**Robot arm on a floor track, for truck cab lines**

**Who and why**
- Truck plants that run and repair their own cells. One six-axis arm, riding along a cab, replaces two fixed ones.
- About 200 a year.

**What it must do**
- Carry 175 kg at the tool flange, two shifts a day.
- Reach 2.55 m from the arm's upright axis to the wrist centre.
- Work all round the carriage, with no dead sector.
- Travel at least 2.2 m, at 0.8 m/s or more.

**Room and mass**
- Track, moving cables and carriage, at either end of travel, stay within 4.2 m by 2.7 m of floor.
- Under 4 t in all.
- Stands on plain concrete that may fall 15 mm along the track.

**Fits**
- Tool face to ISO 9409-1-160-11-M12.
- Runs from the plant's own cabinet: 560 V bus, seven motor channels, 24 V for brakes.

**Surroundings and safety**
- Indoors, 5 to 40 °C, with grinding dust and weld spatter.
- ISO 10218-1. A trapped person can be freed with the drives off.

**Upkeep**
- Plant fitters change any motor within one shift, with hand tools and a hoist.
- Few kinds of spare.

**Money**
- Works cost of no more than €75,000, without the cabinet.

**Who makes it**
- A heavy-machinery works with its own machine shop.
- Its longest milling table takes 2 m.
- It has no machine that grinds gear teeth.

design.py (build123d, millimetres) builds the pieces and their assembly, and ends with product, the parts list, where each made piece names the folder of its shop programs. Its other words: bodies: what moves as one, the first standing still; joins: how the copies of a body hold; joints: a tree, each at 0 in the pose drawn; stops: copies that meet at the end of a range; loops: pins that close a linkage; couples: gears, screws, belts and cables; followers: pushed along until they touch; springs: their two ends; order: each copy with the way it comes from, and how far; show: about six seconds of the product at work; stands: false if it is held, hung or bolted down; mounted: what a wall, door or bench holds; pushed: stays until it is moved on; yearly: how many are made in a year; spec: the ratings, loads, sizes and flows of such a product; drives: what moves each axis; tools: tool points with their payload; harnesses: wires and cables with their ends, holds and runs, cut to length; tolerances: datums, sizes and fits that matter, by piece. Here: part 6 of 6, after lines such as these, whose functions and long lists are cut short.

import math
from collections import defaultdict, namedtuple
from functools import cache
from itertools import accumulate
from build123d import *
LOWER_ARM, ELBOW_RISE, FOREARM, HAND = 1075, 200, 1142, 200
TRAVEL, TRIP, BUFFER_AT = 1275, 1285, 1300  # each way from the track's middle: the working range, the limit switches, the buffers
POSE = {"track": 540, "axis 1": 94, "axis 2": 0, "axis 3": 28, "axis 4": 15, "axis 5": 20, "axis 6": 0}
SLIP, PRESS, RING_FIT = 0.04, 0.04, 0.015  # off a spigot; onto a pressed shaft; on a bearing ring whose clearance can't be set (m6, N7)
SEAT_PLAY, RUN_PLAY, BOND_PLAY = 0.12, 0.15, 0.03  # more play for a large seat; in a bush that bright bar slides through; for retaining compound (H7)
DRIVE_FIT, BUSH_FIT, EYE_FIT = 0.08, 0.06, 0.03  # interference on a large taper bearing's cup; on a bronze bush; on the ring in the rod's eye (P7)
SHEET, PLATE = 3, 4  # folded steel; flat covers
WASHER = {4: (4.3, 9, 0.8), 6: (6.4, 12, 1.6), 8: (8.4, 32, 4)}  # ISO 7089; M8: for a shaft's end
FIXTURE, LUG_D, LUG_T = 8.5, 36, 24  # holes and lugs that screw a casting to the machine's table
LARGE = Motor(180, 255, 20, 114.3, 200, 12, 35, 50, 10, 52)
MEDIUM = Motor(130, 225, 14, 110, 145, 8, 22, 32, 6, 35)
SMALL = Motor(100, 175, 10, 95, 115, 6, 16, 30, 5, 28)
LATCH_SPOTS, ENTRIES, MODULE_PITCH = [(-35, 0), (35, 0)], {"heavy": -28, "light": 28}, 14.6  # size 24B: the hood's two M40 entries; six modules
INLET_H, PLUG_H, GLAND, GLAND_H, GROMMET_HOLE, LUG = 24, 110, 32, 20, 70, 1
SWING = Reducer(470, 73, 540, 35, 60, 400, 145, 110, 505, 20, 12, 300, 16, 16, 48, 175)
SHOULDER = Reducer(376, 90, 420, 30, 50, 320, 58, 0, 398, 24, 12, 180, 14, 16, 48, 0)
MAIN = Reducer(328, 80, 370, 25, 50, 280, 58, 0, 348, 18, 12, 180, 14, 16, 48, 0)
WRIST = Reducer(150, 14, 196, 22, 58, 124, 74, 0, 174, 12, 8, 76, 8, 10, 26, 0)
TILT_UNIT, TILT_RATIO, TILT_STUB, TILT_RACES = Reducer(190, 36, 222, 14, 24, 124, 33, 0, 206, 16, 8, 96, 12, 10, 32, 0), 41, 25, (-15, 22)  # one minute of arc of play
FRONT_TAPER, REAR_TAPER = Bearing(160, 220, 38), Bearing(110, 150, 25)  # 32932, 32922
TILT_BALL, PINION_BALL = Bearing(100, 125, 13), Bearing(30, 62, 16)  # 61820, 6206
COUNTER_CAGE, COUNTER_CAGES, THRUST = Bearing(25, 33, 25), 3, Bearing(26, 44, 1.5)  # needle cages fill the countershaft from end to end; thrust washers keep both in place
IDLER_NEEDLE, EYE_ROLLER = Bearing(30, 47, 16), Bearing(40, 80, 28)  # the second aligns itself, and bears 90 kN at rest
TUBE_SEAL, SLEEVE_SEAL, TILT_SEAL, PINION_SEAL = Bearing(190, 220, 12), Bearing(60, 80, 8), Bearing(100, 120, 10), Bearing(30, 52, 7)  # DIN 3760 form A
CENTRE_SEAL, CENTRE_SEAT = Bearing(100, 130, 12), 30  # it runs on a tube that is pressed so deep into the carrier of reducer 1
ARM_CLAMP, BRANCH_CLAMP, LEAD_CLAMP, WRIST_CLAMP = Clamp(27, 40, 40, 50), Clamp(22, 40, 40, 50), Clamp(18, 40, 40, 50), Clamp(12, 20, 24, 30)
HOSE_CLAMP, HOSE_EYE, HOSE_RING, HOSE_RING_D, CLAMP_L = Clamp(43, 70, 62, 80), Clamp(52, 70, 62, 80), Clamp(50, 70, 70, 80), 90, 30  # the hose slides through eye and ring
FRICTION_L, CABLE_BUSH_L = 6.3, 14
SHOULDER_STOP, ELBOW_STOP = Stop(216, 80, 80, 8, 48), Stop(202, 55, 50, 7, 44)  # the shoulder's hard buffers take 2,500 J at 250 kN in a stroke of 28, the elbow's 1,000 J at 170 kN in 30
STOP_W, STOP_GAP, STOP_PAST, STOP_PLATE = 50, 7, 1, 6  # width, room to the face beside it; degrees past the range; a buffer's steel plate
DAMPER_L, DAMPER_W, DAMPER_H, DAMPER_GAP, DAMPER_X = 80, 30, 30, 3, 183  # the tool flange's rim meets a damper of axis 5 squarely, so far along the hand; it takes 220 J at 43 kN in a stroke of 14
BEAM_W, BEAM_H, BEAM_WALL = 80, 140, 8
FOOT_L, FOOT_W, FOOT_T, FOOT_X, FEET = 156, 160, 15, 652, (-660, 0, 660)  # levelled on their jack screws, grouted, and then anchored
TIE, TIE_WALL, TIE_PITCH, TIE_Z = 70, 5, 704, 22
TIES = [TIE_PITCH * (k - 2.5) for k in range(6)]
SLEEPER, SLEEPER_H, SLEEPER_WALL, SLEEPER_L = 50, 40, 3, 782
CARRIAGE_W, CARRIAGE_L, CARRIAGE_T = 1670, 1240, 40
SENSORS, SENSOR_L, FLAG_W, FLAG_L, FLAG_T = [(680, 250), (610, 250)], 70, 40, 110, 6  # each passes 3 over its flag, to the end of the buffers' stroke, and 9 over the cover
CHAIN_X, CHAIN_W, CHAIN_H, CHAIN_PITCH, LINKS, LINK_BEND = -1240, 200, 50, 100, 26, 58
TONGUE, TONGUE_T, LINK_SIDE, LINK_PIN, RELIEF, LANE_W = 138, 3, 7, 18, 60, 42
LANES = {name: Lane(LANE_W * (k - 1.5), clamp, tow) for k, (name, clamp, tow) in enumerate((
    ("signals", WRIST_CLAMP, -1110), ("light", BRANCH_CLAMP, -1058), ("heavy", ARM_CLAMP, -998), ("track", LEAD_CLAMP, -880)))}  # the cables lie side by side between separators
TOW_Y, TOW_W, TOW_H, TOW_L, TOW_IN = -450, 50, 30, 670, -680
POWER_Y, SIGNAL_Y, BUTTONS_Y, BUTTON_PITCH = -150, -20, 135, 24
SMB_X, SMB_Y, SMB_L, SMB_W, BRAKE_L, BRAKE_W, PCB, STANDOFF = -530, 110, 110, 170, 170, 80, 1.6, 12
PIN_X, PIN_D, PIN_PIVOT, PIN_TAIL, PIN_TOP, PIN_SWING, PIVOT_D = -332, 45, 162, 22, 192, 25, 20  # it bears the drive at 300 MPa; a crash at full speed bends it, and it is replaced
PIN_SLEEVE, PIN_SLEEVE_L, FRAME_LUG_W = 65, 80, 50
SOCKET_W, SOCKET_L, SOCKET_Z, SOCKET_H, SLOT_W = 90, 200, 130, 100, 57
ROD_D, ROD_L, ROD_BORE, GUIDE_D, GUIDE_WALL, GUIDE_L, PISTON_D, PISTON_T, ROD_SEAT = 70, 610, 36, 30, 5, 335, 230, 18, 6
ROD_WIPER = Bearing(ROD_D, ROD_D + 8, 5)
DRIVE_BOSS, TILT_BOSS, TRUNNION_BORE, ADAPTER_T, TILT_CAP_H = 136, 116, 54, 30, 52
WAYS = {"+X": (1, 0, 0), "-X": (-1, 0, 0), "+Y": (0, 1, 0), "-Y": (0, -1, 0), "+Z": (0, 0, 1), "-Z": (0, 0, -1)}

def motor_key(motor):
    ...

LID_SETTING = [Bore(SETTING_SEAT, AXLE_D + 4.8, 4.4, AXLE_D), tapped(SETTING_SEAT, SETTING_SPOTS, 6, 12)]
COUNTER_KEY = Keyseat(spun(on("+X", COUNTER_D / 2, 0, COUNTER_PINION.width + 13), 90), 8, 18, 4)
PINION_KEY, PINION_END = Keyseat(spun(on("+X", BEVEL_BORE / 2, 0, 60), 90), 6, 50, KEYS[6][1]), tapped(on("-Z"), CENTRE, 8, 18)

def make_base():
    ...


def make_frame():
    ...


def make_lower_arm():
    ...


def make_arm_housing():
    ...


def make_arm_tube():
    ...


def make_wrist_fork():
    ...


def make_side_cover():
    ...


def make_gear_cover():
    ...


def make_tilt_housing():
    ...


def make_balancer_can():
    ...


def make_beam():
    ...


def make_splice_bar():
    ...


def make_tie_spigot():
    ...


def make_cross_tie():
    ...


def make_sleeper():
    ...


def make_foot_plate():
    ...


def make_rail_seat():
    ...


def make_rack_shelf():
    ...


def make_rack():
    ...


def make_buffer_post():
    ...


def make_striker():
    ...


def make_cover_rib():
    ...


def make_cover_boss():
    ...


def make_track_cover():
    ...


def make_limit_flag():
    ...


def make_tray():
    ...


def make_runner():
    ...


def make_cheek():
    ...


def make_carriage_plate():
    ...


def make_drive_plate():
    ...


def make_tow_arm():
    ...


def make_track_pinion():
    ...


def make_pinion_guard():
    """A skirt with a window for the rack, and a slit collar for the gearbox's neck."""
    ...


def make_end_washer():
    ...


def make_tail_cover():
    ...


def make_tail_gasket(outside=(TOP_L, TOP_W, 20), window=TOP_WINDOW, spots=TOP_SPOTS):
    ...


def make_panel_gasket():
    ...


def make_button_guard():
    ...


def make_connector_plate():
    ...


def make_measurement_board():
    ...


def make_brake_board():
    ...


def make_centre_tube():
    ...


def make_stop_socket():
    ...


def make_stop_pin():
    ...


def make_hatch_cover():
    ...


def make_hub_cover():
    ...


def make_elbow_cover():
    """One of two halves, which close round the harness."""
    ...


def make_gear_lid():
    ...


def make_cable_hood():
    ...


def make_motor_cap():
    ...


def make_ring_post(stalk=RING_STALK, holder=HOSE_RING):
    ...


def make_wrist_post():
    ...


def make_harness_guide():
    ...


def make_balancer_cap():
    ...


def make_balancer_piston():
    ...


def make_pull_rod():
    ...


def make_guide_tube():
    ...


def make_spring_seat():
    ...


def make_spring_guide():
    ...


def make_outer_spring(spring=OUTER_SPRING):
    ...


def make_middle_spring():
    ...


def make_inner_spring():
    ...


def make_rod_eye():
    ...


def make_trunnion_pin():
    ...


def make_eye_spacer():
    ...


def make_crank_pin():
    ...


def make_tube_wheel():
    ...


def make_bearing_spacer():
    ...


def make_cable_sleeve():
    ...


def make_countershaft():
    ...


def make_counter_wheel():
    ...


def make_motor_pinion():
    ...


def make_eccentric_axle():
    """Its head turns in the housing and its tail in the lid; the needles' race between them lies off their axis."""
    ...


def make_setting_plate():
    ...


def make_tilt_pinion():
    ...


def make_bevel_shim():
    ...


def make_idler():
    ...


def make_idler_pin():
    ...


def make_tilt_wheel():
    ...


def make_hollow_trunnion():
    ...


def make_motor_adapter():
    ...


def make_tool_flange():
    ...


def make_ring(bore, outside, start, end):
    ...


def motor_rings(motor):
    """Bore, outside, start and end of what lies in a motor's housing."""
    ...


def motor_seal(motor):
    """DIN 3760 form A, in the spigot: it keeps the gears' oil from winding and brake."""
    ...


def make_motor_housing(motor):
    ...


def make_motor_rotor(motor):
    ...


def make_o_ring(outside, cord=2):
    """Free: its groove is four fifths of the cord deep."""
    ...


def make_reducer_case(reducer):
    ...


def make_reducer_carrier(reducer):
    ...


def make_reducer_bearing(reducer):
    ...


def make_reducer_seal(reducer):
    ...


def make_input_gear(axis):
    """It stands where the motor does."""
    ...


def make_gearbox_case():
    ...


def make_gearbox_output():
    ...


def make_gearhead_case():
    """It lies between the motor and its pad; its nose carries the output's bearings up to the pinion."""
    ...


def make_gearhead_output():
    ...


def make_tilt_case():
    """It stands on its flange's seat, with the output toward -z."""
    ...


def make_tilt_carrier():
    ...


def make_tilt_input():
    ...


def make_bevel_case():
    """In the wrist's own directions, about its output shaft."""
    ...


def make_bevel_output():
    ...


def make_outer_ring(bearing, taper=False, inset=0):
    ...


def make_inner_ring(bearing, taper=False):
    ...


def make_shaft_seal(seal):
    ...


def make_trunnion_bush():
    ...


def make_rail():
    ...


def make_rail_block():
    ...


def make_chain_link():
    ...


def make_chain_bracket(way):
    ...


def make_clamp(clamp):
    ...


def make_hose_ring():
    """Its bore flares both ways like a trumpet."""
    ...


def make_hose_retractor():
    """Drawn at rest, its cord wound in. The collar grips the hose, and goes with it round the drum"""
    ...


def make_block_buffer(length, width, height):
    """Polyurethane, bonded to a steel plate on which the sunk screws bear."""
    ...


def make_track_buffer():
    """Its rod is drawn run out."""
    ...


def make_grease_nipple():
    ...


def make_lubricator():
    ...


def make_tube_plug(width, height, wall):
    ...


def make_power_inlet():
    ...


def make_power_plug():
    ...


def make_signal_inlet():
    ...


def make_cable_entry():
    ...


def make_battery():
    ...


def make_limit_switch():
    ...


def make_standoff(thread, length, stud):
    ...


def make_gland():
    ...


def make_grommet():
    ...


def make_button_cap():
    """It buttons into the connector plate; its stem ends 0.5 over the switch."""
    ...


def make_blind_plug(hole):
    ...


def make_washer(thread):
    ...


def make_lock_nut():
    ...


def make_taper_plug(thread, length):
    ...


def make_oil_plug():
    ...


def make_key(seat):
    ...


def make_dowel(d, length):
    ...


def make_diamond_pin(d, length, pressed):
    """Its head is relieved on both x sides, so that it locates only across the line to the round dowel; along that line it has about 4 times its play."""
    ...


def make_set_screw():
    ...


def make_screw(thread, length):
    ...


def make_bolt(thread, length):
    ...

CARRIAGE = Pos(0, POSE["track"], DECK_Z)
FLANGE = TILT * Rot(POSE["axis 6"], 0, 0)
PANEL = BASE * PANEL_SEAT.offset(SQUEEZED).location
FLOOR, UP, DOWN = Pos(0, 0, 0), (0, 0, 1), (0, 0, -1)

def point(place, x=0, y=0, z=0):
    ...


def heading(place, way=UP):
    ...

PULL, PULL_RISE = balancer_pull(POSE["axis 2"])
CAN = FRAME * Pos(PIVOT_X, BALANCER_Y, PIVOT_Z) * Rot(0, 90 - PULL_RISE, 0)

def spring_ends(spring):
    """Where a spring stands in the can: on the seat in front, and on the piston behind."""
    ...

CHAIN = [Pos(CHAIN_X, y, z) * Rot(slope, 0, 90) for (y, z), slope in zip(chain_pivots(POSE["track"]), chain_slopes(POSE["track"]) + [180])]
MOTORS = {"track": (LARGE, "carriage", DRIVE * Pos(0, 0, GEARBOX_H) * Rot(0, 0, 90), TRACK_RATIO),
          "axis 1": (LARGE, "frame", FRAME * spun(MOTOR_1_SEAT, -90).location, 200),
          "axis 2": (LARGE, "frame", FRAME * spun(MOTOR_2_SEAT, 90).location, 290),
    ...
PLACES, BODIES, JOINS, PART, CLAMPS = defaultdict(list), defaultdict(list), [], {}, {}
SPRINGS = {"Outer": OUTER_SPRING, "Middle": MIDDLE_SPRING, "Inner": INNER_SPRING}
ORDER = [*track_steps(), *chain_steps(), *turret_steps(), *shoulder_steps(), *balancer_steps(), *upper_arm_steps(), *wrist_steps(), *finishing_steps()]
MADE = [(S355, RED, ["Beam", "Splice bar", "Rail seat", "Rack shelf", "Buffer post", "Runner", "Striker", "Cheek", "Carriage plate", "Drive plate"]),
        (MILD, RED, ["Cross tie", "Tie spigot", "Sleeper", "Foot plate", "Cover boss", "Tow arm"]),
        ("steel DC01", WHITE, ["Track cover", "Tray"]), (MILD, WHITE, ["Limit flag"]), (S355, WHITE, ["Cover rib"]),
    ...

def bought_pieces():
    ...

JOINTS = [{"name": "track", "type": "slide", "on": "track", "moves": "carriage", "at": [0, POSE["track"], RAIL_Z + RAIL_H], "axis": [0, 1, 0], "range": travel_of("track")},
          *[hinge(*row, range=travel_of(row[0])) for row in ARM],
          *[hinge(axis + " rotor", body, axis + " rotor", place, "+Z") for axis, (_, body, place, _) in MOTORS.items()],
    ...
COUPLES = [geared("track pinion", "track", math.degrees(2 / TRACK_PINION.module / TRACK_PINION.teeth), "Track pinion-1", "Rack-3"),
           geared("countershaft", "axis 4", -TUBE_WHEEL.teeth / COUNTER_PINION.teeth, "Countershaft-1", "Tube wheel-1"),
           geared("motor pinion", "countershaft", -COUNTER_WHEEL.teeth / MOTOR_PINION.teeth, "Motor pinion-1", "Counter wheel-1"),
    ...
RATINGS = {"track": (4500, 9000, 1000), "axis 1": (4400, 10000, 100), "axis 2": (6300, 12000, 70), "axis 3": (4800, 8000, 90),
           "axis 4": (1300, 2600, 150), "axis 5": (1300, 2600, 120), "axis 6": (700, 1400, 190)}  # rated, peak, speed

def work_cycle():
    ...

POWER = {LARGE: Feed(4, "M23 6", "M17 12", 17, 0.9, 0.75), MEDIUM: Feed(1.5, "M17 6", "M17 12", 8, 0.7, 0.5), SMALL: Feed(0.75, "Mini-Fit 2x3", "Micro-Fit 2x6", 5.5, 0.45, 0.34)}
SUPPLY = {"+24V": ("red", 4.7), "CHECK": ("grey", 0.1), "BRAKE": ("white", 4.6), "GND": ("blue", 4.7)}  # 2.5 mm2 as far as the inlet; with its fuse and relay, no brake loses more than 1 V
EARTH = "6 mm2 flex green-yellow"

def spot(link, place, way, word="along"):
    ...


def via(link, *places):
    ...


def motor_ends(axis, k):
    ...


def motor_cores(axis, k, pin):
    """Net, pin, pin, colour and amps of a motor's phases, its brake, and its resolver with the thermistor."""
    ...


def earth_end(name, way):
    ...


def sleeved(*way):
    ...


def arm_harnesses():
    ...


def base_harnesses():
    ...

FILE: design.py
def track_harness():
    """One floor cable from the cabinet, which spreads into the chain's four lanes."""
    feeds = {"arm": 0, "link": 24, "drive": -28, "brake": -42, "feedback": 34, "limit 1": 44, "limit 2": 54, "track bond": -52, "carriage bond": -62, "arm bond": 64}  # side by side at the cabinet
    ends = {**{name: {"by": "open", **spot(FLOOR, (-3260, -970 + y, 22), "+X", "out")} for name, y in feeds.items()},
            **{name: {"on": "Power inlet-1", "drawn": "Power plug-1", "by": "heavy-duty", "amps": amps, **spot(PLACES["Power plug"][0], (ENTRIES[name], 0, PLUG_H), "+Z", "out")} for name, amps in (("heavy", 40), ("light", 10))},
            "signal": {"on": "Signal inlet-1", "by": "M23 12", **spot(PANEL, (SIGNAL_Y, 0, PLATE + INLET_H), "+Z", "out")}, **motor_ends("track", 7),
            "track earth": earth_end("track", "+Y"), "carriage earth": earth_end("carriage", "-X"),
            **{f"switch {k}": {"on": f"Limit switch-{k}", "by": "M12 4", "keyed": "lengths", **spot(place, (0, 0, SENSOR_L - CARRIAGE_T), "+Z", "out")} for k, place in enumerate(PLACES["Limit switch"], 1)}}
    holds = {"cabinet": spot(FLOOR, (-3060, -970, 22), "+X"), "spread": spot(FLOOR, (CHAIN_X, -680, 60), "+Y"), "panel": spot(CARRIAGE, (-1080, -200, 50), "+Y"), "corner": spot(CARRIAGE, (450, 480, 40), "+X"),
             "sleeper": {"tie": "Sleeper-2", **spot(FLOOR, (-1490, TIES[1] + SLEEPER / 2 + 20, TIE_Z + SLEEPER_H / 2), "+X")},
             **{name: hold for name, hold in CLAMPS.items() if name.split()[0] in ("tow", "deck", "signals")}}
    runs = [*[sleeved(name, math.ceil(math.hypot(200, 1.15 * y)), "cabinet") for name, y in feeds.items()],
            ["sleeper", 230, *via(FLOOR, (-1350, -975, 62)), "track earth"], ["deck 2", 140, "carriage earth"],
            {"via": ["cabinet", 1570, "sleeper", 475, *via(FLOOR, (-1320, -920, 45)), "spread"], "cover": "sleeve"}]
    for (name, lane), before, loop in zip(LANES.items(), (430, 425, 425, 430), (330, 425, 540, 725)):
        x = CHAIN_X - lane.across
        holds |= {"fixed " + name: {"by": "Chain fixed end-1", **spot(PLACES["Chain fixed end"][0], (-RELIEF, lane.across, 0), "+X")},
                  "towed " + name: {"by": "Chain towed end-1", **spot(CHAIN[-1], (RELIEF, lane.across, 0), "-X")}}
        runs += [sleeved("spread", before, "fixed " + name), {"via": ["fixed " + name, LINKS * CHAIN_PITCH + 2 * RELIEF, "towed " + name], "chain": True},
                 sleeved("towed " + name, loop, *via(CARRIAGE, (x, TOW_Y - 40, -25), ((x + lane.tow) / 2, TOW_Y - 80 - (lane.tow - x) / 4, 12)), "tow " + name)]
    runs += [sleeved("tow heavy", 290, "heavy"), sleeved("tow light", 380, "light"), ["panel", 325, *via(CARRIAGE, (-980, -95, 95)), "signal"],
             sleeved("tow track", 800, *via(CARRIAGE, (-870, -210, 40), (-805, 120, 22)), "deck 1", 570, *via(CARRIAGE, (-720, 425, 20)), "deck 2", 600, "deck 3", 650, *via(CARRIAGE, (560, 460, 200)), "motor 7"),
             sleeved("tow signals", 265, "panel", 695, *via(CARRIAGE, (-920, 80, 35), (-810, 260, 14)), "signals 1", 575, *via(CARRIAGE, (-750, 480, 12)), "signals 2", 581, "signals 3", 180, "corner"),
             ["corner", 475, *via(CARRIAGE, (600, 520, 190)), "resolver 7"], ["corner", 420, *via(CARRIAGE, (640, 340, 150)), "switch 1"], ["corner", 370, *via(CARRIAGE, (575, 340, 145)), "switch 2"]]
    kinds = ("4x4 screened 600 V chain cable", "2x1 chain cable", "8x0.14 twisted-pair screened chain cable")
    cables = [*[{"kind": f"4x{POWER[motor].mm2} screened 600 V chain cable", "from": "arm", "to": "heavy" if motor is LARGE else "light", "amps": POWER[motor].amps} for motor, *_ in list(MOTORS.values())[1:]],
              {"kind": f"{len(SUPPLY)}x2.5 chain cable", "from": "arm", "to": "light", "amps": 4.7}, {"kind": "12x0.5 chain cable", "from": "arm", "to": "light", "amps": 2},
              {"kind": "4x0.25 twisted-pair screened chain cable", "from": "link", "to": "signal", "amps": 0.1},
              *[{"kind": kind, "from": start, "to": end, "cores": cores} for kind, start, end, cores in zip(kinds, ("drive", "brake", "feedback"), ("motor 7", "motor 7", "resolver 7"), motor_cores("track", 7, 1))],
              *[{"kind": "3x0.25 chain cable", "from": f"limit {k}", "to": f"switch {k}", "cores": [["LOGIC", "1", "1", "brown", 0.1], [f"LIMIT{k}", "2", "2", "white", 0.1], ["GND", "3", "3", "blue", 0.1]]} for k in (1, 2)]]
    bonds = [["PE", f"{name} bond.1", f"{end}.1", EARTH] for name, end in (("track", "track earth"), ("carriage", "carriage earth"), ("arm", "heavy"))]  # the last ends on the plug's leading contact
    return {"name": "Track", "ends": ends, "holds": holds, "runs": runs, "wires": bonds, "cables": cables}


if __name__ == "__main__":
    assembly = Compound(children=[
        *[place * make_beam() for place in PLACES["Beam"]],  # Beam
        *[place * make_splice_bar() for place in PLACES["Splice bar"]],  # Splice bar
        *[place * make_tie_spigot() for place in PLACES["Tie spigot"]],  # Tie spigot
        *[place * make_cross_tie() for place in PLACES["Cross tie"]],  # Cross tie
        *[place * make_sleeper() for place in PLACES["Sleeper"]],  # Sleeper
        *[place * make_rack_shelf() for place in PLACES["Rack shelf"]],  # Rack shelf
        *[place * make_foot_plate() for place in PLACES["Foot plate"]],  # Foot plate
        *[place * make_cover_boss() for place in PLACES["Cover boss"]],  # Cover boss
        *[place * make_rail_seat() for place in PLACES["Rail seat"]],  # Rail seat
        *[place * make_buffer_post() for place in PLACES["Buffer post"]],  # Buffer post
        *[place * make_tube_plug(SLEEPER, SLEEPER_H, SLEEPER_WALL) for place in PLACES["Sleeper plug"]],  # Sleeper plug
        *[place * make_rail_block() for place in PLACES["Rail block"]],  # Rail block
        *[place * make_grease_nipple() for place in PLACES["Grease nipple"]],  # Grease nipple
        *[place * make_bolt(20, FOOT_T) for place in PLACES["Floor anchor"]],  # Floor anchor
        *[place * make_bolt(16, 40) for place in PLACES["Jack screw"]],  # Jack screw
        *[place * make_rail() for place in PLACES["Rail"]],  # Rail
        *[place * make_runner() for place in PLACES["Runner"]],  # Runner
        *[place * make_striker() for place in PLACES["Striker"]],  # Striker
        *[place * make_tube_plug(BEAM_W, BEAM_H, BEAM_WALL) for place in PLACES["Beam plug"]],  # Beam plug
        *[place * make_track_buffer() for place in PLACES["Track buffer"]],  # Track buffer
        *[place * make_track_cover() for place in PLACES["Track cover"]],  # Track cover
        *[place * make_cover_rib() for place in PLACES["Cover rib"]],  # Cover rib
        *[place * make_cheek() for place in PLACES["Cheek"]],  # Cheek
        *[place * make_limit_flag() for place in PLACES["Limit flag"]],  # Limit flag
        *[place * make_carriage_plate() for place in PLACES["Carriage plate"]],  # Carriage plate
        *[place * make_rack() for place in PLACES["Rack"]],  # Rack
        *[place * make_dowel(10, 60) for place in PLACES["Dowel 10x60"]],  # Dowel 10x60
        *[place * make_drive_plate() for place in PLACES["Drive plate"]],  # Drive plate
        *[place * make_gearbox_case() for place in PLACES["Track gearbox case"]],  # Track gearbox case
        *[place * make_gearbox_output() for place in PLACES["Track gearbox output"]],  # Track gearbox output
        *[place * make_pinion_guard() for place in PLACES["Pinion guard"]],  # Pinion guard
        *[place * make_lubricator() for place in PLACES["Lubricator"]],  # Lubricator
        *[place * make_washer(4) for place in PLACES["Washer M4"]],  # Washer M4
        *[place * make_lock_nut() for place in PLACES["Lock nut M4"]],  # Lock nut M4
        *[place * make_track_pinion() for place in PLACES["Track pinion"]],  # Track pinion
        *[place * make_end_washer() for place in PLACES["End washer"]],  # End washer
        *[place * make_ring(13, 24, 0, 2.5) for place in PLACES["Washer M12"]],  # Washer M12
        *[place * make_motor_housing(LARGE) for place in PLACES["Large motor housing"]],  # Large motor housing
        *[place * make_motor_rotor(LARGE) for place in PLACES["Large motor rotor"]],  # Large motor rotor
        *[place * make_ring(*motor_rings(LARGE)["stator"]) for place in PLACES["Large motor stator"]],  # Large motor stator
        *[place * make_ring(*motor_rings(LARGE)["brake"]) for place in PLACES["Large motor brake"]],  # Large motor brake
        *[place * make_ring(*motor_rings(LARGE)["resolver"]) for place in PLACES["Large motor resolver"]],  # Large motor resolver
        *[place * make_ring(*motor_rings(LARGE)["bearing"]) for place in PLACES["Large motor bearing"]],  # Large motor bearing
        *[place * make_o_ring(LARGE.spigot) for place in PLACES["Large motor O-ring"]],  # Large motor O-ring
        *[place * make_shaft_seal(motor_seal(LARGE)) for place in PLACES["Large motor seal"]],  # Large motor seal
        *[place * make_input_gear("track") for place in PLACES["Track gearbox input"]],  # Track gearbox input
        *[place * make_key(motor_key(LARGE)) for place in PLACES["Large motor key"]],  # Large motor key
        *[place * make_limit_switch() for place in PLACES["Limit switch"]],  # Limit switch
        *[place * make_clamp(BRANCH_CLAMP) for place in PLACES["Branch clamp"]],  # Branch clamp
        *[place * make_chain_link() for place in PLACES["Chain link"]],  # Chain link
        *[place * make_chain_bracket(1) for place in PLACES["Chain towed end"]],  # Chain towed end
        *[place * make_chain_bracket(-1) for place in PLACES["Chain fixed end"]],  # Chain fixed end
        *[place * make_ring(6, 9, -14, 0) for place in PLACES["Rivet nut"]],  # Rivet nut
        *[place * make_ring(6.4, 11, 0, WASHER[6][2]) for place in PLACES["Earth lock washer M6"]],  # Earth lock washer M6
        *[place * make_tray() for place in PLACES["Tray"]],  # Tray
        *[place * make_tow_arm() for place in PLACES["Tow arm"]],  # Tow arm
        *[place * make_clamp(LEAD_CLAMP) for place in PLACES["Lead clamp"]],  # Lead clamp
        *[place * make_stop_socket() for place in PLACES["Stop socket"]],  # Stop socket
        *[place * make_stop_pin() for place in PLACES["Stop pin"]],  # Stop pin
        *[place * make_ring(0.97 * PIVOT_D, 32, 0, FRICTION_L) for place in PLACES["Friction ring"]],  # Friction ring
        *[place * make_dowel(PIVOT_D + PRESS / 2, SOCKET_W) for place in PLACES["Pivot pin"]],  # Pivot pin
        *[place * make_ring(PIN_D - 1, PIN_SLEEVE, 0, PIN_SLEEVE_L) for place in PLACES["Stop sleeve"]],  # Stop sleeve
        *[place * make_base() for place in PLACES["Base"]],  # Base
        *[place * make_blind_plug(FIXTURE) for place in PLACES["Blind plug 8"]],  # Blind plug 8
        *[place * make_frame() for place in PLACES["Frame"]],  # Frame
        *[place * make_shaft_seal(CENTRE_SEAL) for place in PLACES["Centre seal"]],  # Centre seal
        *[place * make_centre_tube() for place in PLACES["Centre tube"]],  # Centre tube
        *[place * make_taper_plug(20, 10) for place in PLACES["Level plug"]],  # Level plug
        *[place * make_taper_plug(20, 10) for place in PLACES["Taper plug"]],  # Taper plug
        *[place * make_reducer_case(SWING) for place in PLACES["Swing reducer case"]],  # Swing reducer case
        *[place * make_reducer_carrier(SWING) for place in PLACES["Swing reducer carrier"]],  # Swing reducer carrier
        *[place * make_reducer_bearing(SWING) for place in PLACES["Swing reducer bearing"]],  # Swing reducer bearing
        *[place * make_reducer_seal(SWING) for place in PLACES["Swing reducer seal"]],  # Swing reducer seal
        *[place * make_o_ring(SWING.body, 3) for place in PLACES["Swing reducer O-ring"]],  # Swing reducer O-ring
        *[place * make_clamp(ARM_CLAMP) for place in PLACES["Arm clamp"]],  # Arm clamp
        *[place * make_dowel(20, 50) for place in PLACES["Dowel 20x50"]],  # Dowel 20x50
        *[place * make_diamond_pin(20, 50, 25) for place in PLACES["Diamond pin 20x50"]],  # Diamond pin 20x50
        *[place * make_ring(25, 44, 0, 4) for place in PLACES["Washer M24"]],  # Washer M24
        *[place * make_bolt(24, 90) for place in PLACES["Bolt M24x90"]],  # Bolt M24x90
        *[place * make_oil_plug() for place in PLACES["Oil plug"]],  # Oil plug
        *[place * make_reducer_case(SHOULDER) for place in PLACES["Shoulder reducer case"]],  # Shoulder reducer case
        *[place * make_reducer_carrier(SHOULDER) for place in PLACES["Shoulder reducer carrier"]],  # Shoulder reducer carrier
        *[place * make_reducer_bearing(SHOULDER) for place in PLACES["Shoulder reducer bearing"]],  # Shoulder reducer bearing
        *[place * make_reducer_seal(SHOULDER) for place in PLACES["Shoulder reducer seal"]],  # Shoulder reducer seal
        *[place * make_o_ring(SHOULDER.body, 3) for place in PLACES["Shoulder reducer O-ring"]],  # Shoulder reducer O-ring
        *[place * make_reducer_case(MAIN) for place in PLACES["Main reducer case"]],  # Main reducer case
        *[place * make_reducer_carrier(MAIN) for place in PLACES["Main reducer carrier"]],  # Main reducer carrier
        *[place * make_reducer_bearing(MAIN) for place in PLACES["Main reducer bearing"]],  # Main reducer bearing
        *[place * make_reducer_seal(MAIN) for place in PLACES["Main reducer seal"]],  # Main reducer seal
        *[place * make_o_ring(MAIN.body, 3) for place in PLACES["Main reducer O-ring"]],  # Main reducer O-ring
        *[place * make_block_buffer(SHOULDER_STOP.depth, STOP_W, SHOULDER_STOP.pad) for place in PLACES["Shoulder buffer"]],  # Shoulder buffer
        *[place * make_block_buffer(ELBOW_STOP.depth, STOP_W, ELBOW_STOP.pad) for place in PLACES["Elbow buffer"]],  # Elbow buffer
        *[place * make_input_gear("axis 1") for place in PLACES["Swing input gear"]],  # Swing input gear
        *[place * make_input_gear("axis 2") for place in PLACES["Shoulder input gear"]],  # Shoulder input gear
        *[place * make_lower_arm() for place in PLACES["Lower arm"]],  # Lower arm
        *[place * make_hub_cover() for place in PLACES["Hub cover"]],  # Hub cover
        *[place * make_pull_rod() for place in PLACES["Pull rod"]],  # Pull rod

        *[place * make_ring(GUIDE_D + RUN_PLAY, ROD_BORE + BUSH_FIT, 0, 30) for place in PLACES["Guide bush"]],  # Guide bush
        *[place * make_balancer_piston() for place in PLACES["Balancer piston"]],  # Balancer piston
        *[place * make_ring(0, 24, -70, 0) for place in PLACES["Stud M24x70"]],  # Stud M24x70
        *[place * make_balancer_can() for place in PLACES["Balancer can"]],  # Balancer can
        *[place * make_ring(ROD_D + RUN_PLAY, ROD_D + 8 + BUSH_FIT, 0, 50) for place in PLACES["Rod bush"]],  # Rod bush
        *[place * make_shaft_seal(ROD_WIPER) for place in PLACES["Rod wiper"]],  # Rod wiper
        *[place * make_trunnion_bush() for place in PLACES["Trunnion bush"]],  # Trunnion bush
        *[place * make_spring_seat() for place in PLACES["Spring seat"]],  # Spring seat
        *[place * make_spring_guide() for place in PLACES["Spring guide"]],  # Spring guide
        *[place * make_outer_spring() for place in PLACES["Outer spring"]],  # Outer spring
        *[place * make_middle_spring() for place in PLACES["Middle spring"]],  # Middle spring
        *[place * make_inner_spring() for place in PLACES["Inner spring"]],  # Inner spring
        *[place * make_balancer_cap() for place in PLACES["Balancer cap"]],  # Balancer cap
        *[place * make_guide_tube() for place in PLACES["Guide tube"]],  # Guide tube
        *[place * make_rod_eye() for place in PLACES["Rod eye"]],  # Rod eye
        *[place * make_blind_plug(24) for place in PLACES["Blind plug 24"]],  # Blind plug 24
        *[place * make_blind_plug(20) for place in PLACES["Blind plug 20"]],  # Blind plug 20
        *[place * make_outer_ring(EYE_ROLLER) for place in PLACES["Eye bearing outer ring"]],  # Eye bearing outer ring
        *[place * make_inner_ring(EYE_ROLLER) for place in PLACES["Eye bearing inner ring"]],  # Eye bearing inner ring
        *[place * make_trunnion_pin() for place in PLACES["Trunnion pin"]],  # Trunnion pin
        *[place * make_eye_spacer() for place in PLACES["Eye spacer"]],  # Eye spacer
        *[place * make_crank_pin() for place in PLACES["Crank pin"]],  # Crank pin
        *[place * make_arm_housing() for place in PLACES["Arm housing"]],  # Arm housing
        *[place * make_outer_ring(FRONT_TAPER, True) for place in PLACES["Front bearing outer ring"]],  # Front bearing outer ring
        *[place * make_inner_ring(FRONT_TAPER, True) for place in PLACES["Front bearing inner ring"]],  # Front bearing inner ring
        *[place * make_shaft_seal(TUBE_SEAL) for place in PLACES["Tube seal"]],  # Tube seal
        *[place * make_arm_tube() for place in PLACES["Arm tube"]],  # Arm tube
        *[place * make_outer_ring(REAR_TAPER, True) for place in PLACES["Rear bearing outer ring"]],  # Rear bearing outer ring
        *[place * make_inner_ring(REAR_TAPER, True) for place in PLACES["Rear bearing inner ring"]],  # Rear bearing inner ring
        *[place * make_bearing_spacer() for place in PLACES["Bearing spacer"]],  # Bearing spacer
        *[place * make_dowel(8, 24) for place in PLACES["Dowel 8x24"]],  # Dowel 8x24
        *[place * make_diamond_pin(8, 24, 14) for place in PLACES["Diamond pin 8x24"]],  # Diamond pin 8x24
        *[place * make_set_screw() for place in PLACES["Set screw M5x5"]],  # Set screw M5x5
        *[place * make_countershaft() for place in PLACES["Countershaft"]],  # Countershaft
        *[place * make_key(COUNTER_KEY) for place in PLACES["Counter key"]],  # Counter key
        *[place * make_counter_wheel() for place in PLACES["Counter wheel"]],  # Counter wheel
        *[place * make_eccentric_axle() for place in PLACES["Eccentric axle"]],  # Eccentric axle
        *[place * make_ring(COUNTER_CAGE.bore, COUNTER_CAGE.outside, 0, COUNTER_CAGE.width) for place in PLACES["Counter cage"]],  # Counter cage
        *[place * make_ring(THRUST.bore, THRUST.outside, 0, THRUST.width) for place in PLACES["Thrust washer"]],  # Thrust washer
        *[place * make_o_ring(LID_SETTING[0].d, 3) for place in PLACES["Axle O-ring"]],  # Axle O-ring
        *[place * make_setting_plate() for place in PLACES["Setting plate"]],  # Setting plate
        *[place * make_tube_wheel() for place in PLACES["Tube wheel"]],  # Tube wheel
        *[place * make_cable_sleeve() for place in PLACES["Cable sleeve"]],  # Cable sleeve
        *[place * make_gear_lid() for place in PLACES["Gear lid"]],  # Gear lid
        *[place * make_shaft_seal(SLEEVE_SEAL) for place in PLACES["Sleeve seal"]],  # Sleeve seal
        *[place * make_gland() for place in PLACES["Cable gland"]],  # Cable gland
        *[place * make_motor_housing(MEDIUM) for place in PLACES["Medium motor housing"]],  # Medium motor housing
        *[place * make_motor_rotor(MEDIUM) for place in PLACES["Medium motor rotor"]],  # Medium motor rotor
        *[place * make_ring(*motor_rings(MEDIUM)["stator"]) for place in PLACES["Medium motor stator"]],  # Medium motor stator
        *[place * make_ring(*motor_rings(MEDIUM)["brake"]) for place in PLACES["Medium motor brake"]],  # Medium motor brake
        *[place * make_ring(*motor_rings(MEDIUM)["resolver"]) for place in PLACES["Medium motor resolver"]],  # Medium motor resolver
        *[place * make_ring(*motor_rings(MEDIUM)["bearing"]) for place in PLACES["Medium motor bearing"]],  # Medium motor bearing
        *[place * make_o_ring(MEDIUM.spigot) for place in PLACES["Medium motor O-ring"]],  # Medium motor O-ring
        *[place * make_shaft_seal(motor_seal(MEDIUM)) for place in PLACES["Medium motor seal"]],  # Medium motor seal
        *[place * make_motor_pinion() for place in PLACES["Motor pinion"]],  # Motor pinion
        *[place * make_gearhead_case() for place in PLACES["Gearhead case"]],  # Gearhead case
        *[place * make_gearhead_output() for place in PLACES["Gearhead output"]],  # Gearhead output
        *[place * make_o_ring(MEDIUM.spigot) for place in PLACES["Gearhead O-ring"]],  # Gearhead O-ring
        *[place * make_input_gear("axis 4") for place in PLACES["Gearhead input"]],  # Gearhead input
        *[place * make_clamp(WRIST_CLAMP) for place in PLACES["Small clamp"]],  # Small clamp
        *[place * make_input_gear("axis 3") for place in PLACES["Elbow input gear"]],  # Elbow input gear
        *[place * make_tilt_housing() for place in PLACES["Tilt housing"]],  # Tilt housing
        *[place * make_motor_adapter() for place in PLACES["Motor adapter"]],  # Motor adapter
        *[place * make_taper_plug(8, 8) for place in PLACES["Grease plug"]],  # Grease plug
        *[place * make_motor_housing(SMALL) for place in PLACES["Small motor housing"]],  # Small motor housing
        *[place * make_motor_rotor(SMALL) for place in PLACES["Small motor rotor"]],  # Small motor rotor
        *[place * make_ring(*motor_rings(SMALL)["stator"]) for place in PLACES["Small motor stator"]],  # Small motor stator
        *[place * make_ring(*motor_rings(SMALL)["brake"]) for place in PLACES["Small motor brake"]],  # Small motor brake
        *[place * make_ring(*motor_rings(SMALL)["resolver"]) for place in PLACES["Small motor resolver"]],  # Small motor resolver
        *[place * make_ring(*motor_rings(SMALL)["bearing"]) for place in PLACES["Small motor bearing"]],  # Small motor bearing
        *[place * make_o_ring(SMALL.spigot) for place in PLACES["Small motor O-ring"]],  # Small motor O-ring
        *[place * make_shaft_seal(motor_seal(SMALL)) for place in PLACES["Small motor seal"]],  # Small motor seal
        *[place * make_input_gear("axis 6") for place in PLACES["Wrist input gear"]],  # Wrist input gear
        *[place * make_key(motor_key(SMALL)) for place in PLACES["Small motor key"]],  # Small motor key
        *[place * make_reducer_case(WRIST) for place in PLACES["Wrist reducer case"]],  # Wrist reducer case
        *[place * make_reducer_carrier(WRIST) for place in PLACES["Wrist reducer carrier"]],  # Wrist reducer carrier
        *[place * make_reducer_bearing(WRIST) for place in PLACES["Wrist reducer bearing"]],  # Wrist reducer bearing
        *[place * make_reducer_seal(WRIST) for place in PLACES["Wrist reducer seal"]],  # Wrist reducer seal
        *[place * make_o_ring(WRIST.body, 3) for place in PLACES["Wrist reducer O-ring"]],  # Wrist reducer O-ring
        *[place * make_tool_flange() for place in PLACES["Tool flange"]],  # Tool flange
        *[place * make_wrist_fork() for place in PLACES["Wrist fork"]],  # Wrist fork
        *[place * make_block_buffer(DAMPER_L, DAMPER_W, DAMPER_H) for place in PLACES["Wrist damper"]],  # Wrist damper
        *[place * make_tilt_case() for place in PLACES["Tilt reducer case"]],  # Tilt reducer case
        *[place * make_tilt_carrier() for place in PLACES["Tilt reducer carrier"]],  # Tilt reducer carrier
        *[place * make_tilt_input() for place in PLACES["Tilt reducer input"]],  # Tilt reducer input
        *[place * make_reducer_bearing(TILT_UNIT) for place in PLACES["Tilt reducer bearing"]],  # Tilt reducer bearing
        *[place * make_reducer_seal(TILT_UNIT) for place in PLACES["Tilt reducer seal"]],  # Tilt reducer seal
        *[place * make_o_ring(TILT_UNIT.body, 3) for place in PLACES["Tilt reducer O-ring"]],  # Tilt reducer O-ring
        *[place * make_ring(WRIST_CLAMP.bore, TRUNNION_BORE + 1, 0, CABLE_BUSH_L) for place in PLACES["Cable bush"]],  # Cable bush
        *[place * make_washer(8) for place in PLACES["Shaft washer M8"]],  # Shaft washer M8
        *[place * make_shaft_seal(TILT_SEAL) for place in PLACES["Tilt seal"]],  # Tilt seal
        *[place * make_outer_ring(TILT_BALL) for place in PLACES["Tilt bearing outer ring"]],  # Tilt bearing outer ring
        *[place * make_inner_ring(TILT_BALL) for place in PLACES["Tilt bearing inner ring"]],  # Tilt bearing inner ring
        *[place * make_tilt_pinion() for place in PLACES["Tilt pinion"]],  # Tilt pinion
        *[place * make_outer_ring(PINION_BALL) for place in PLACES["Pinion bearing outer ring"]],  # Pinion bearing outer ring
        *[place * make_inner_ring(PINION_BALL) for place in PLACES["Pinion bearing inner ring"]],  # Pinion bearing inner ring
        *[place * make_shaft_seal(PINION_SEAL) for place in PLACES["Pinion seal"]],  # Pinion seal
        *[place * make_key(PINION_KEY) for place in PLACES["Pinion key"]],  # Pinion key
        *[place * make_tilt_wheel() for place in PLACES["Tilt wheel"]],  # Tilt wheel
        *[place * make_hollow_trunnion() for place in PLACES["Hollow trunnion"]],  # Hollow trunnion
        *[place * make_bevel_shim() for place in PLACES["Bevel shim"]],  # Bevel shim
        *[place * make_bevel_case() for place in PLACES["Bevel gearbox case"]],  # Bevel gearbox case
        *[place * make_bevel_output() for place in PLACES["Bevel gearbox output"]],  # Bevel gearbox output
        *[place * make_idler_pin() for place in PLACES["Idler pin"]],  # Idler pin
        *[place * make_idler() for place in PLACES["Idler"]],  # Idler
        *[place * make_outer_ring(IDLER_NEEDLE, inset=2) for place in PLACES["Idler bearing outer ring"]],  # Idler bearing outer ring
        *[place * make_inner_ring(IDLER_NEEDLE) for place in PLACES["Idler bearing inner ring"]],  # Idler bearing inner ring
        *[place * make_gear_cover() for place in PLACES["Gear cover"]],  # Gear cover
        *[place * make_input_gear("axis 5") for place in PLACES["Bevel gearbox input"]],  # Bevel gearbox input
        *[place * make_key(motor_key(MEDIUM)) for place in PLACES["Medium motor key"]],  # Medium motor key
        *[place * make_connector_plate() for place in PLACES["Connector plate"]],  # Connector plate
        *[place * make_power_inlet() for place in PLACES["Power inlet"]],  # Power inlet
        *[place * make_signal_inlet() for place in PLACES["Signal inlet"]],  # Signal inlet
        *[place * make_button_cap() for place in PLACES["Button cap"]],  # Button cap
        *[place * make_button_guard() for place in PLACES["Button guard"]],  # Button guard
        *[place * make_standoff(3, STANDOFF, 4) for place in PLACES["Standoff"]],  # Standoff
        *[place * make_brake_board() for place in PLACES["Brake board"]],  # Brake board
        *[place * make_measurement_board() for place in PLACES["Measurement board"]],  # Measurement board
        *[place * make_battery() for place in PLACES["Battery"]],  # Battery
        *[place * make_elbow_cover() for place in PLACES["Elbow cover"]],  # Elbow cover
        *[place * make_grommet() for place in PLACES["Grommet"]],  # Grommet
        *[place * make_cable_entry() for place in PLACES["Cable entry"]],  # Cable entry
        *[place * make_panel_gasket() for place in PLACES["Panel gasket"]],  # Panel gasket
        *[place * make_tail_gasket() for place in PLACES["Tail gasket"]],  # Tail gasket
        *[place * make_tail_cover() for place in PLACES["Tail cover"]],  # Tail cover
        *[place * make_hatch_cover() for place in PLACES["Hatch cover"]],  # Hatch cover
        *[place * make_cable_hood() for place in PLACES["Cable hood"]],  # Cable hood
        *[place * make_washer(6) for place in PLACES["Washer M6"]],  # Washer M6
        *[place * make_motor_cap() for place in PLACES["Motor cap"]],  # Motor cap
        *[place * make_side_cover() for place in PLACES["Side cover"]],  # Side cover
        *[place * make_ring_post() for place in PLACES["Ring post"]],  # Ring post
        *[place * make_wrist_post() for place in PLACES["Wrist post"]],  # Wrist post
        *[place * make_harness_guide() for place in PLACES["Harness guide"]],  # Harness guide
        *[place * make_hose_retractor() for place in PLACES["Hose retractor"]],  # Hose retractor
        *[place * make_clamp(HOSE_CLAMP) for place in PLACES["Hose clamp"]],  # Hose clamp
        *[place * make_clamp(HOSE_EYE) for place in PLACES["Hose eye"]],  # Hose eye
        *[place * make_hose_ring() for place in PLACES["Hose ring"]],  # Hose ring
        *[place * make_power_plug() for place in PLACES["Power plug"]],  # Power plug
        *[place * make_screw(3, 8) for place in PLACES["Screw M3x8"]],  # Screw M3x8
        *[place * make_screw(4, 8) for place in PLACES["Screw M4x8"]],  # Screw M4x8
        *[place * make_screw(4, 12) for place in PLACES["Screw M4x12"]],  # Screw M4x12
        *[place * make_screw(4, 20) for place in PLACES["Screw M4x20"]],  # Screw M4x20
        *[place * make_screw(4, 25) for place in PLACES["Screw M4x25"]],  # Screw M4x25
        *[place * make_screw(5, 30) for place in PLACES["Screw M5x30"]],  # Screw M5x30
        *[place * make_screw(6, 8) for place in PLACES["Screw M6x8"]],  # Screw M6x8
        *[place * make_screw(6, 12) for place in PLACES["Screw M6x12"]],  # Screw M6x12
        *[place * make_screw(6, 16) for place in PLACES["Screw M6x16"]],  # Screw M6x16
        *[place * make_screw(6, 20) for place in PLACES["Screw M6x20"]],  # Screw M6x20
        *[place * make_screw(6, 25) for place in PLACES["Screw M6x25"]],  # Screw M6x25
        *[place * make_screw(6, 30) for place in PLACES["Screw M6x30"]],  # Screw M6x30
        *[place * make_screw(6, 50) for place in PLACES["Screw M6x50"]],  # Screw M6x50
        *[place * make_screw(6, 80) for place in PLACES["Screw M6x80"]],  # Screw M6x80
        *[place * make_screw(8, 20) for place in PLACES["Screw M8x20"]],  # Screw M8x20
        *[place * make_screw(8, 25) for place in PLACES["Screw M8x25"]],  # Screw M8x25
        *[place * make_screw(8, 30) for place in PLACES["Screw M8x30"]],  # Screw M8x30
        *[place * make_screw(8, 35) for place in PLACES["Screw M8x35"]],  # Screw M8x35
        *[place * make_screw(8, 40) for place in PLACES["Screw M8x40"]],  # Screw M8x40
        *[place * make_screw(8, 45) for place in PLACES["Screw M8x45"]],  # Screw M8x45
        *[place * make_screw(8, 65) for place in PLACES["Screw M8x65"]],  # Screw M8x65
        *[place * make_screw(8, 70) for place in PLACES["Screw M8x70"]],  # Screw M8x70
        *[place * make_screw(10, 25) for place in PLACES["Screw M10x25"]],  # Screw M10x25
        *[place * make_screw(10, 40) for place in PLACES["Screw M10x40"]],  # Screw M10x40
        *[place * make_screw(10, 50) for place in PLACES["Screw M10x50"]],  # Screw M10x50
        *[place * make_screw(10, 60) for place in PLACES["Screw M10x60"]],  # Screw M10x60
        *[place * make_screw(10, 70) for place in PLACES["Screw M10x70"]],  # Screw M10x70
        *[place * make_screw(12, 25) for place in PLACES["Screw M12x25"]],  # Screw M12x25
        *[place * make_screw(12, 30) for place in PLACES["Screw M12x30"]],  # Screw M12x30
        *[place * make_screw(12, 35) for place in PLACES["Screw M12x35"]],  # Screw M12x35
        *[place * make_screw(12, 40) for place in PLACES["Screw M12x40"]],  # Screw M12x40
        *[place * make_screw(12, 45) for place in PLACES["Screw M12x45"]],  # Screw M12x45
        *[place * make_screw(12, 50) for place in PLACES["Screw M12x50"]],  # Screw M12x50
        *[place * make_screw(12, 55) for place in PLACES["Screw M12x55"]],  # Screw M12x55
        *[place * make_screw(12, 110) for place in PLACES["Screw M12x110"]],  # Screw M12x110
        *[place * make_screw(16, 60) for place in PLACES["Screw M16x60"]],  # Screw M16x60
        *[place * make_screw(16, 80) for place in PLACES["Screw M16x80"]],  # Screw M16x80
        *[place * make_screw(16, 130) for place in PLACES["Screw M16x130"]],  # Screw M16x130
    ])

product = {
    "name": "Six-axis arm on a floor track",
    "yearly": 200,
    "pieces": {name: {"folder": name.lower().replace(" ", "_"), "material": material, "finish": finish} for material, finish, names in MADE for name in names}
    | {name + " spring": {"folder": name.lower() + "_spring", "material": "spring steel", "finish": "blackened steel"} for name in SPRINGS}
    | {name + " board": {"folder": name.lower() + "_board", "material": "FR4", "finish": "green plastic"} for name in ("Measurement", "Brake")} | bought_pieces(),
    "bodies": dict(BODIES),
    "joins": JOINS,
    "joints": JOINTS,
    "stops": [{"joint": "track", "at": end * BUFFER_AT - POSE["track"], "between": ["Striker-2", buffer]} for end, buffer in ((1, "Track buffer-3"), (-1, "Track buffer-4"))],
    "loops": [{"between": ["balancer rod", "lower arm"], "at": point(CAN, z=PULL), "axis": heading(CAN, WAYS["+Y"])},
              {"between": [f"link {LINKS}", "carriage"], "at": point(CHAIN[-1]), "axis": [1, 0, 0]}],
    "couples": COUPLES,
    "followers": [{"joint": "stop pin", "between": ["Stop sleeve-1", "Frame-1"], "pushed": True}],
    "springs": [{"copy": name + " spring-1", "from": ["balancer", point(CAN, z=spring_ends(spring)[0])], "to": ["balancer rod", point(CAN, z=spring_ends(spring)[1])]} for name, spring in SPRINGS.items()],
    "drives": [{"joint": axis, "by": [PART[axis]["housing"], PART[axis]["rotor"]], "rated": rated, "peak": peak, "speed": speed, "brake": True} for axis, (rated, peak, speed) in RATINGS.items()],
    "tools": [{"on": "Tool flange-1", "at": point(FLANGE, HAND), "payload_kg": 175}],
    "spec": {"grams": 3100000, "mates": [["Tool flange-1", "PCD 160"]]},
    "tolerances": {"together": [["Rack", "Rack shelf"]]},
    "stands": False,
    "mounted": [f"{name}-{k + 1}" for name in ("Foot plate", "Floor anchor") for k in range(len(PLACES[name]))],
    # Rails. All come from the controller's cabinet, which is left out and holds their fuses, by the floor cable and the chain:
    #   three phases from a 560 V bus, one inverter a motor, rated / for 3 seconds: 17 / 46 A to the track and to each of axes 1 to 3, 8 / 22 A to axes 4 and 5, 5.5 / 14 A to axis 6
    #   BRAKE, 24 V, fused at 6 A, on while the contactors are in: straight to the track's brake, and through the brake board, with a fuse of 1.5 A each, to the arm's six
    #   +24V, fused at 6 A, always on, from a battery when the mains fail: it reaches a brake only through the contacts of the enable relay and of that brake's release relay; CHECK returns it while the enable relay is at rest
    #   LOGIC, 24 V, fused at 1 A: the measurement board (3.3 V on board, backed by the 7.2 V battery) and the two limit switches
    #   PE, 6 mm2 each: to the track, to the carriage, and by the power plug's leading contact to base and connector plate; each motor has its own core
    # The arm's resolvers and thermistors, and their screens, end on the measurement board, which reports by RS-485; the track's go to the controller.
    # The limit switches lie in the stop circuit with the cabinet's stop button; it drops the contactors, and so the brakes. Twelve cores serve the user's tool.
    "harnesses": [*arm_harnesses(), *base_harnesses(), track_harness()],
    "order": ORDER,
    "show": work_cycle(),
}
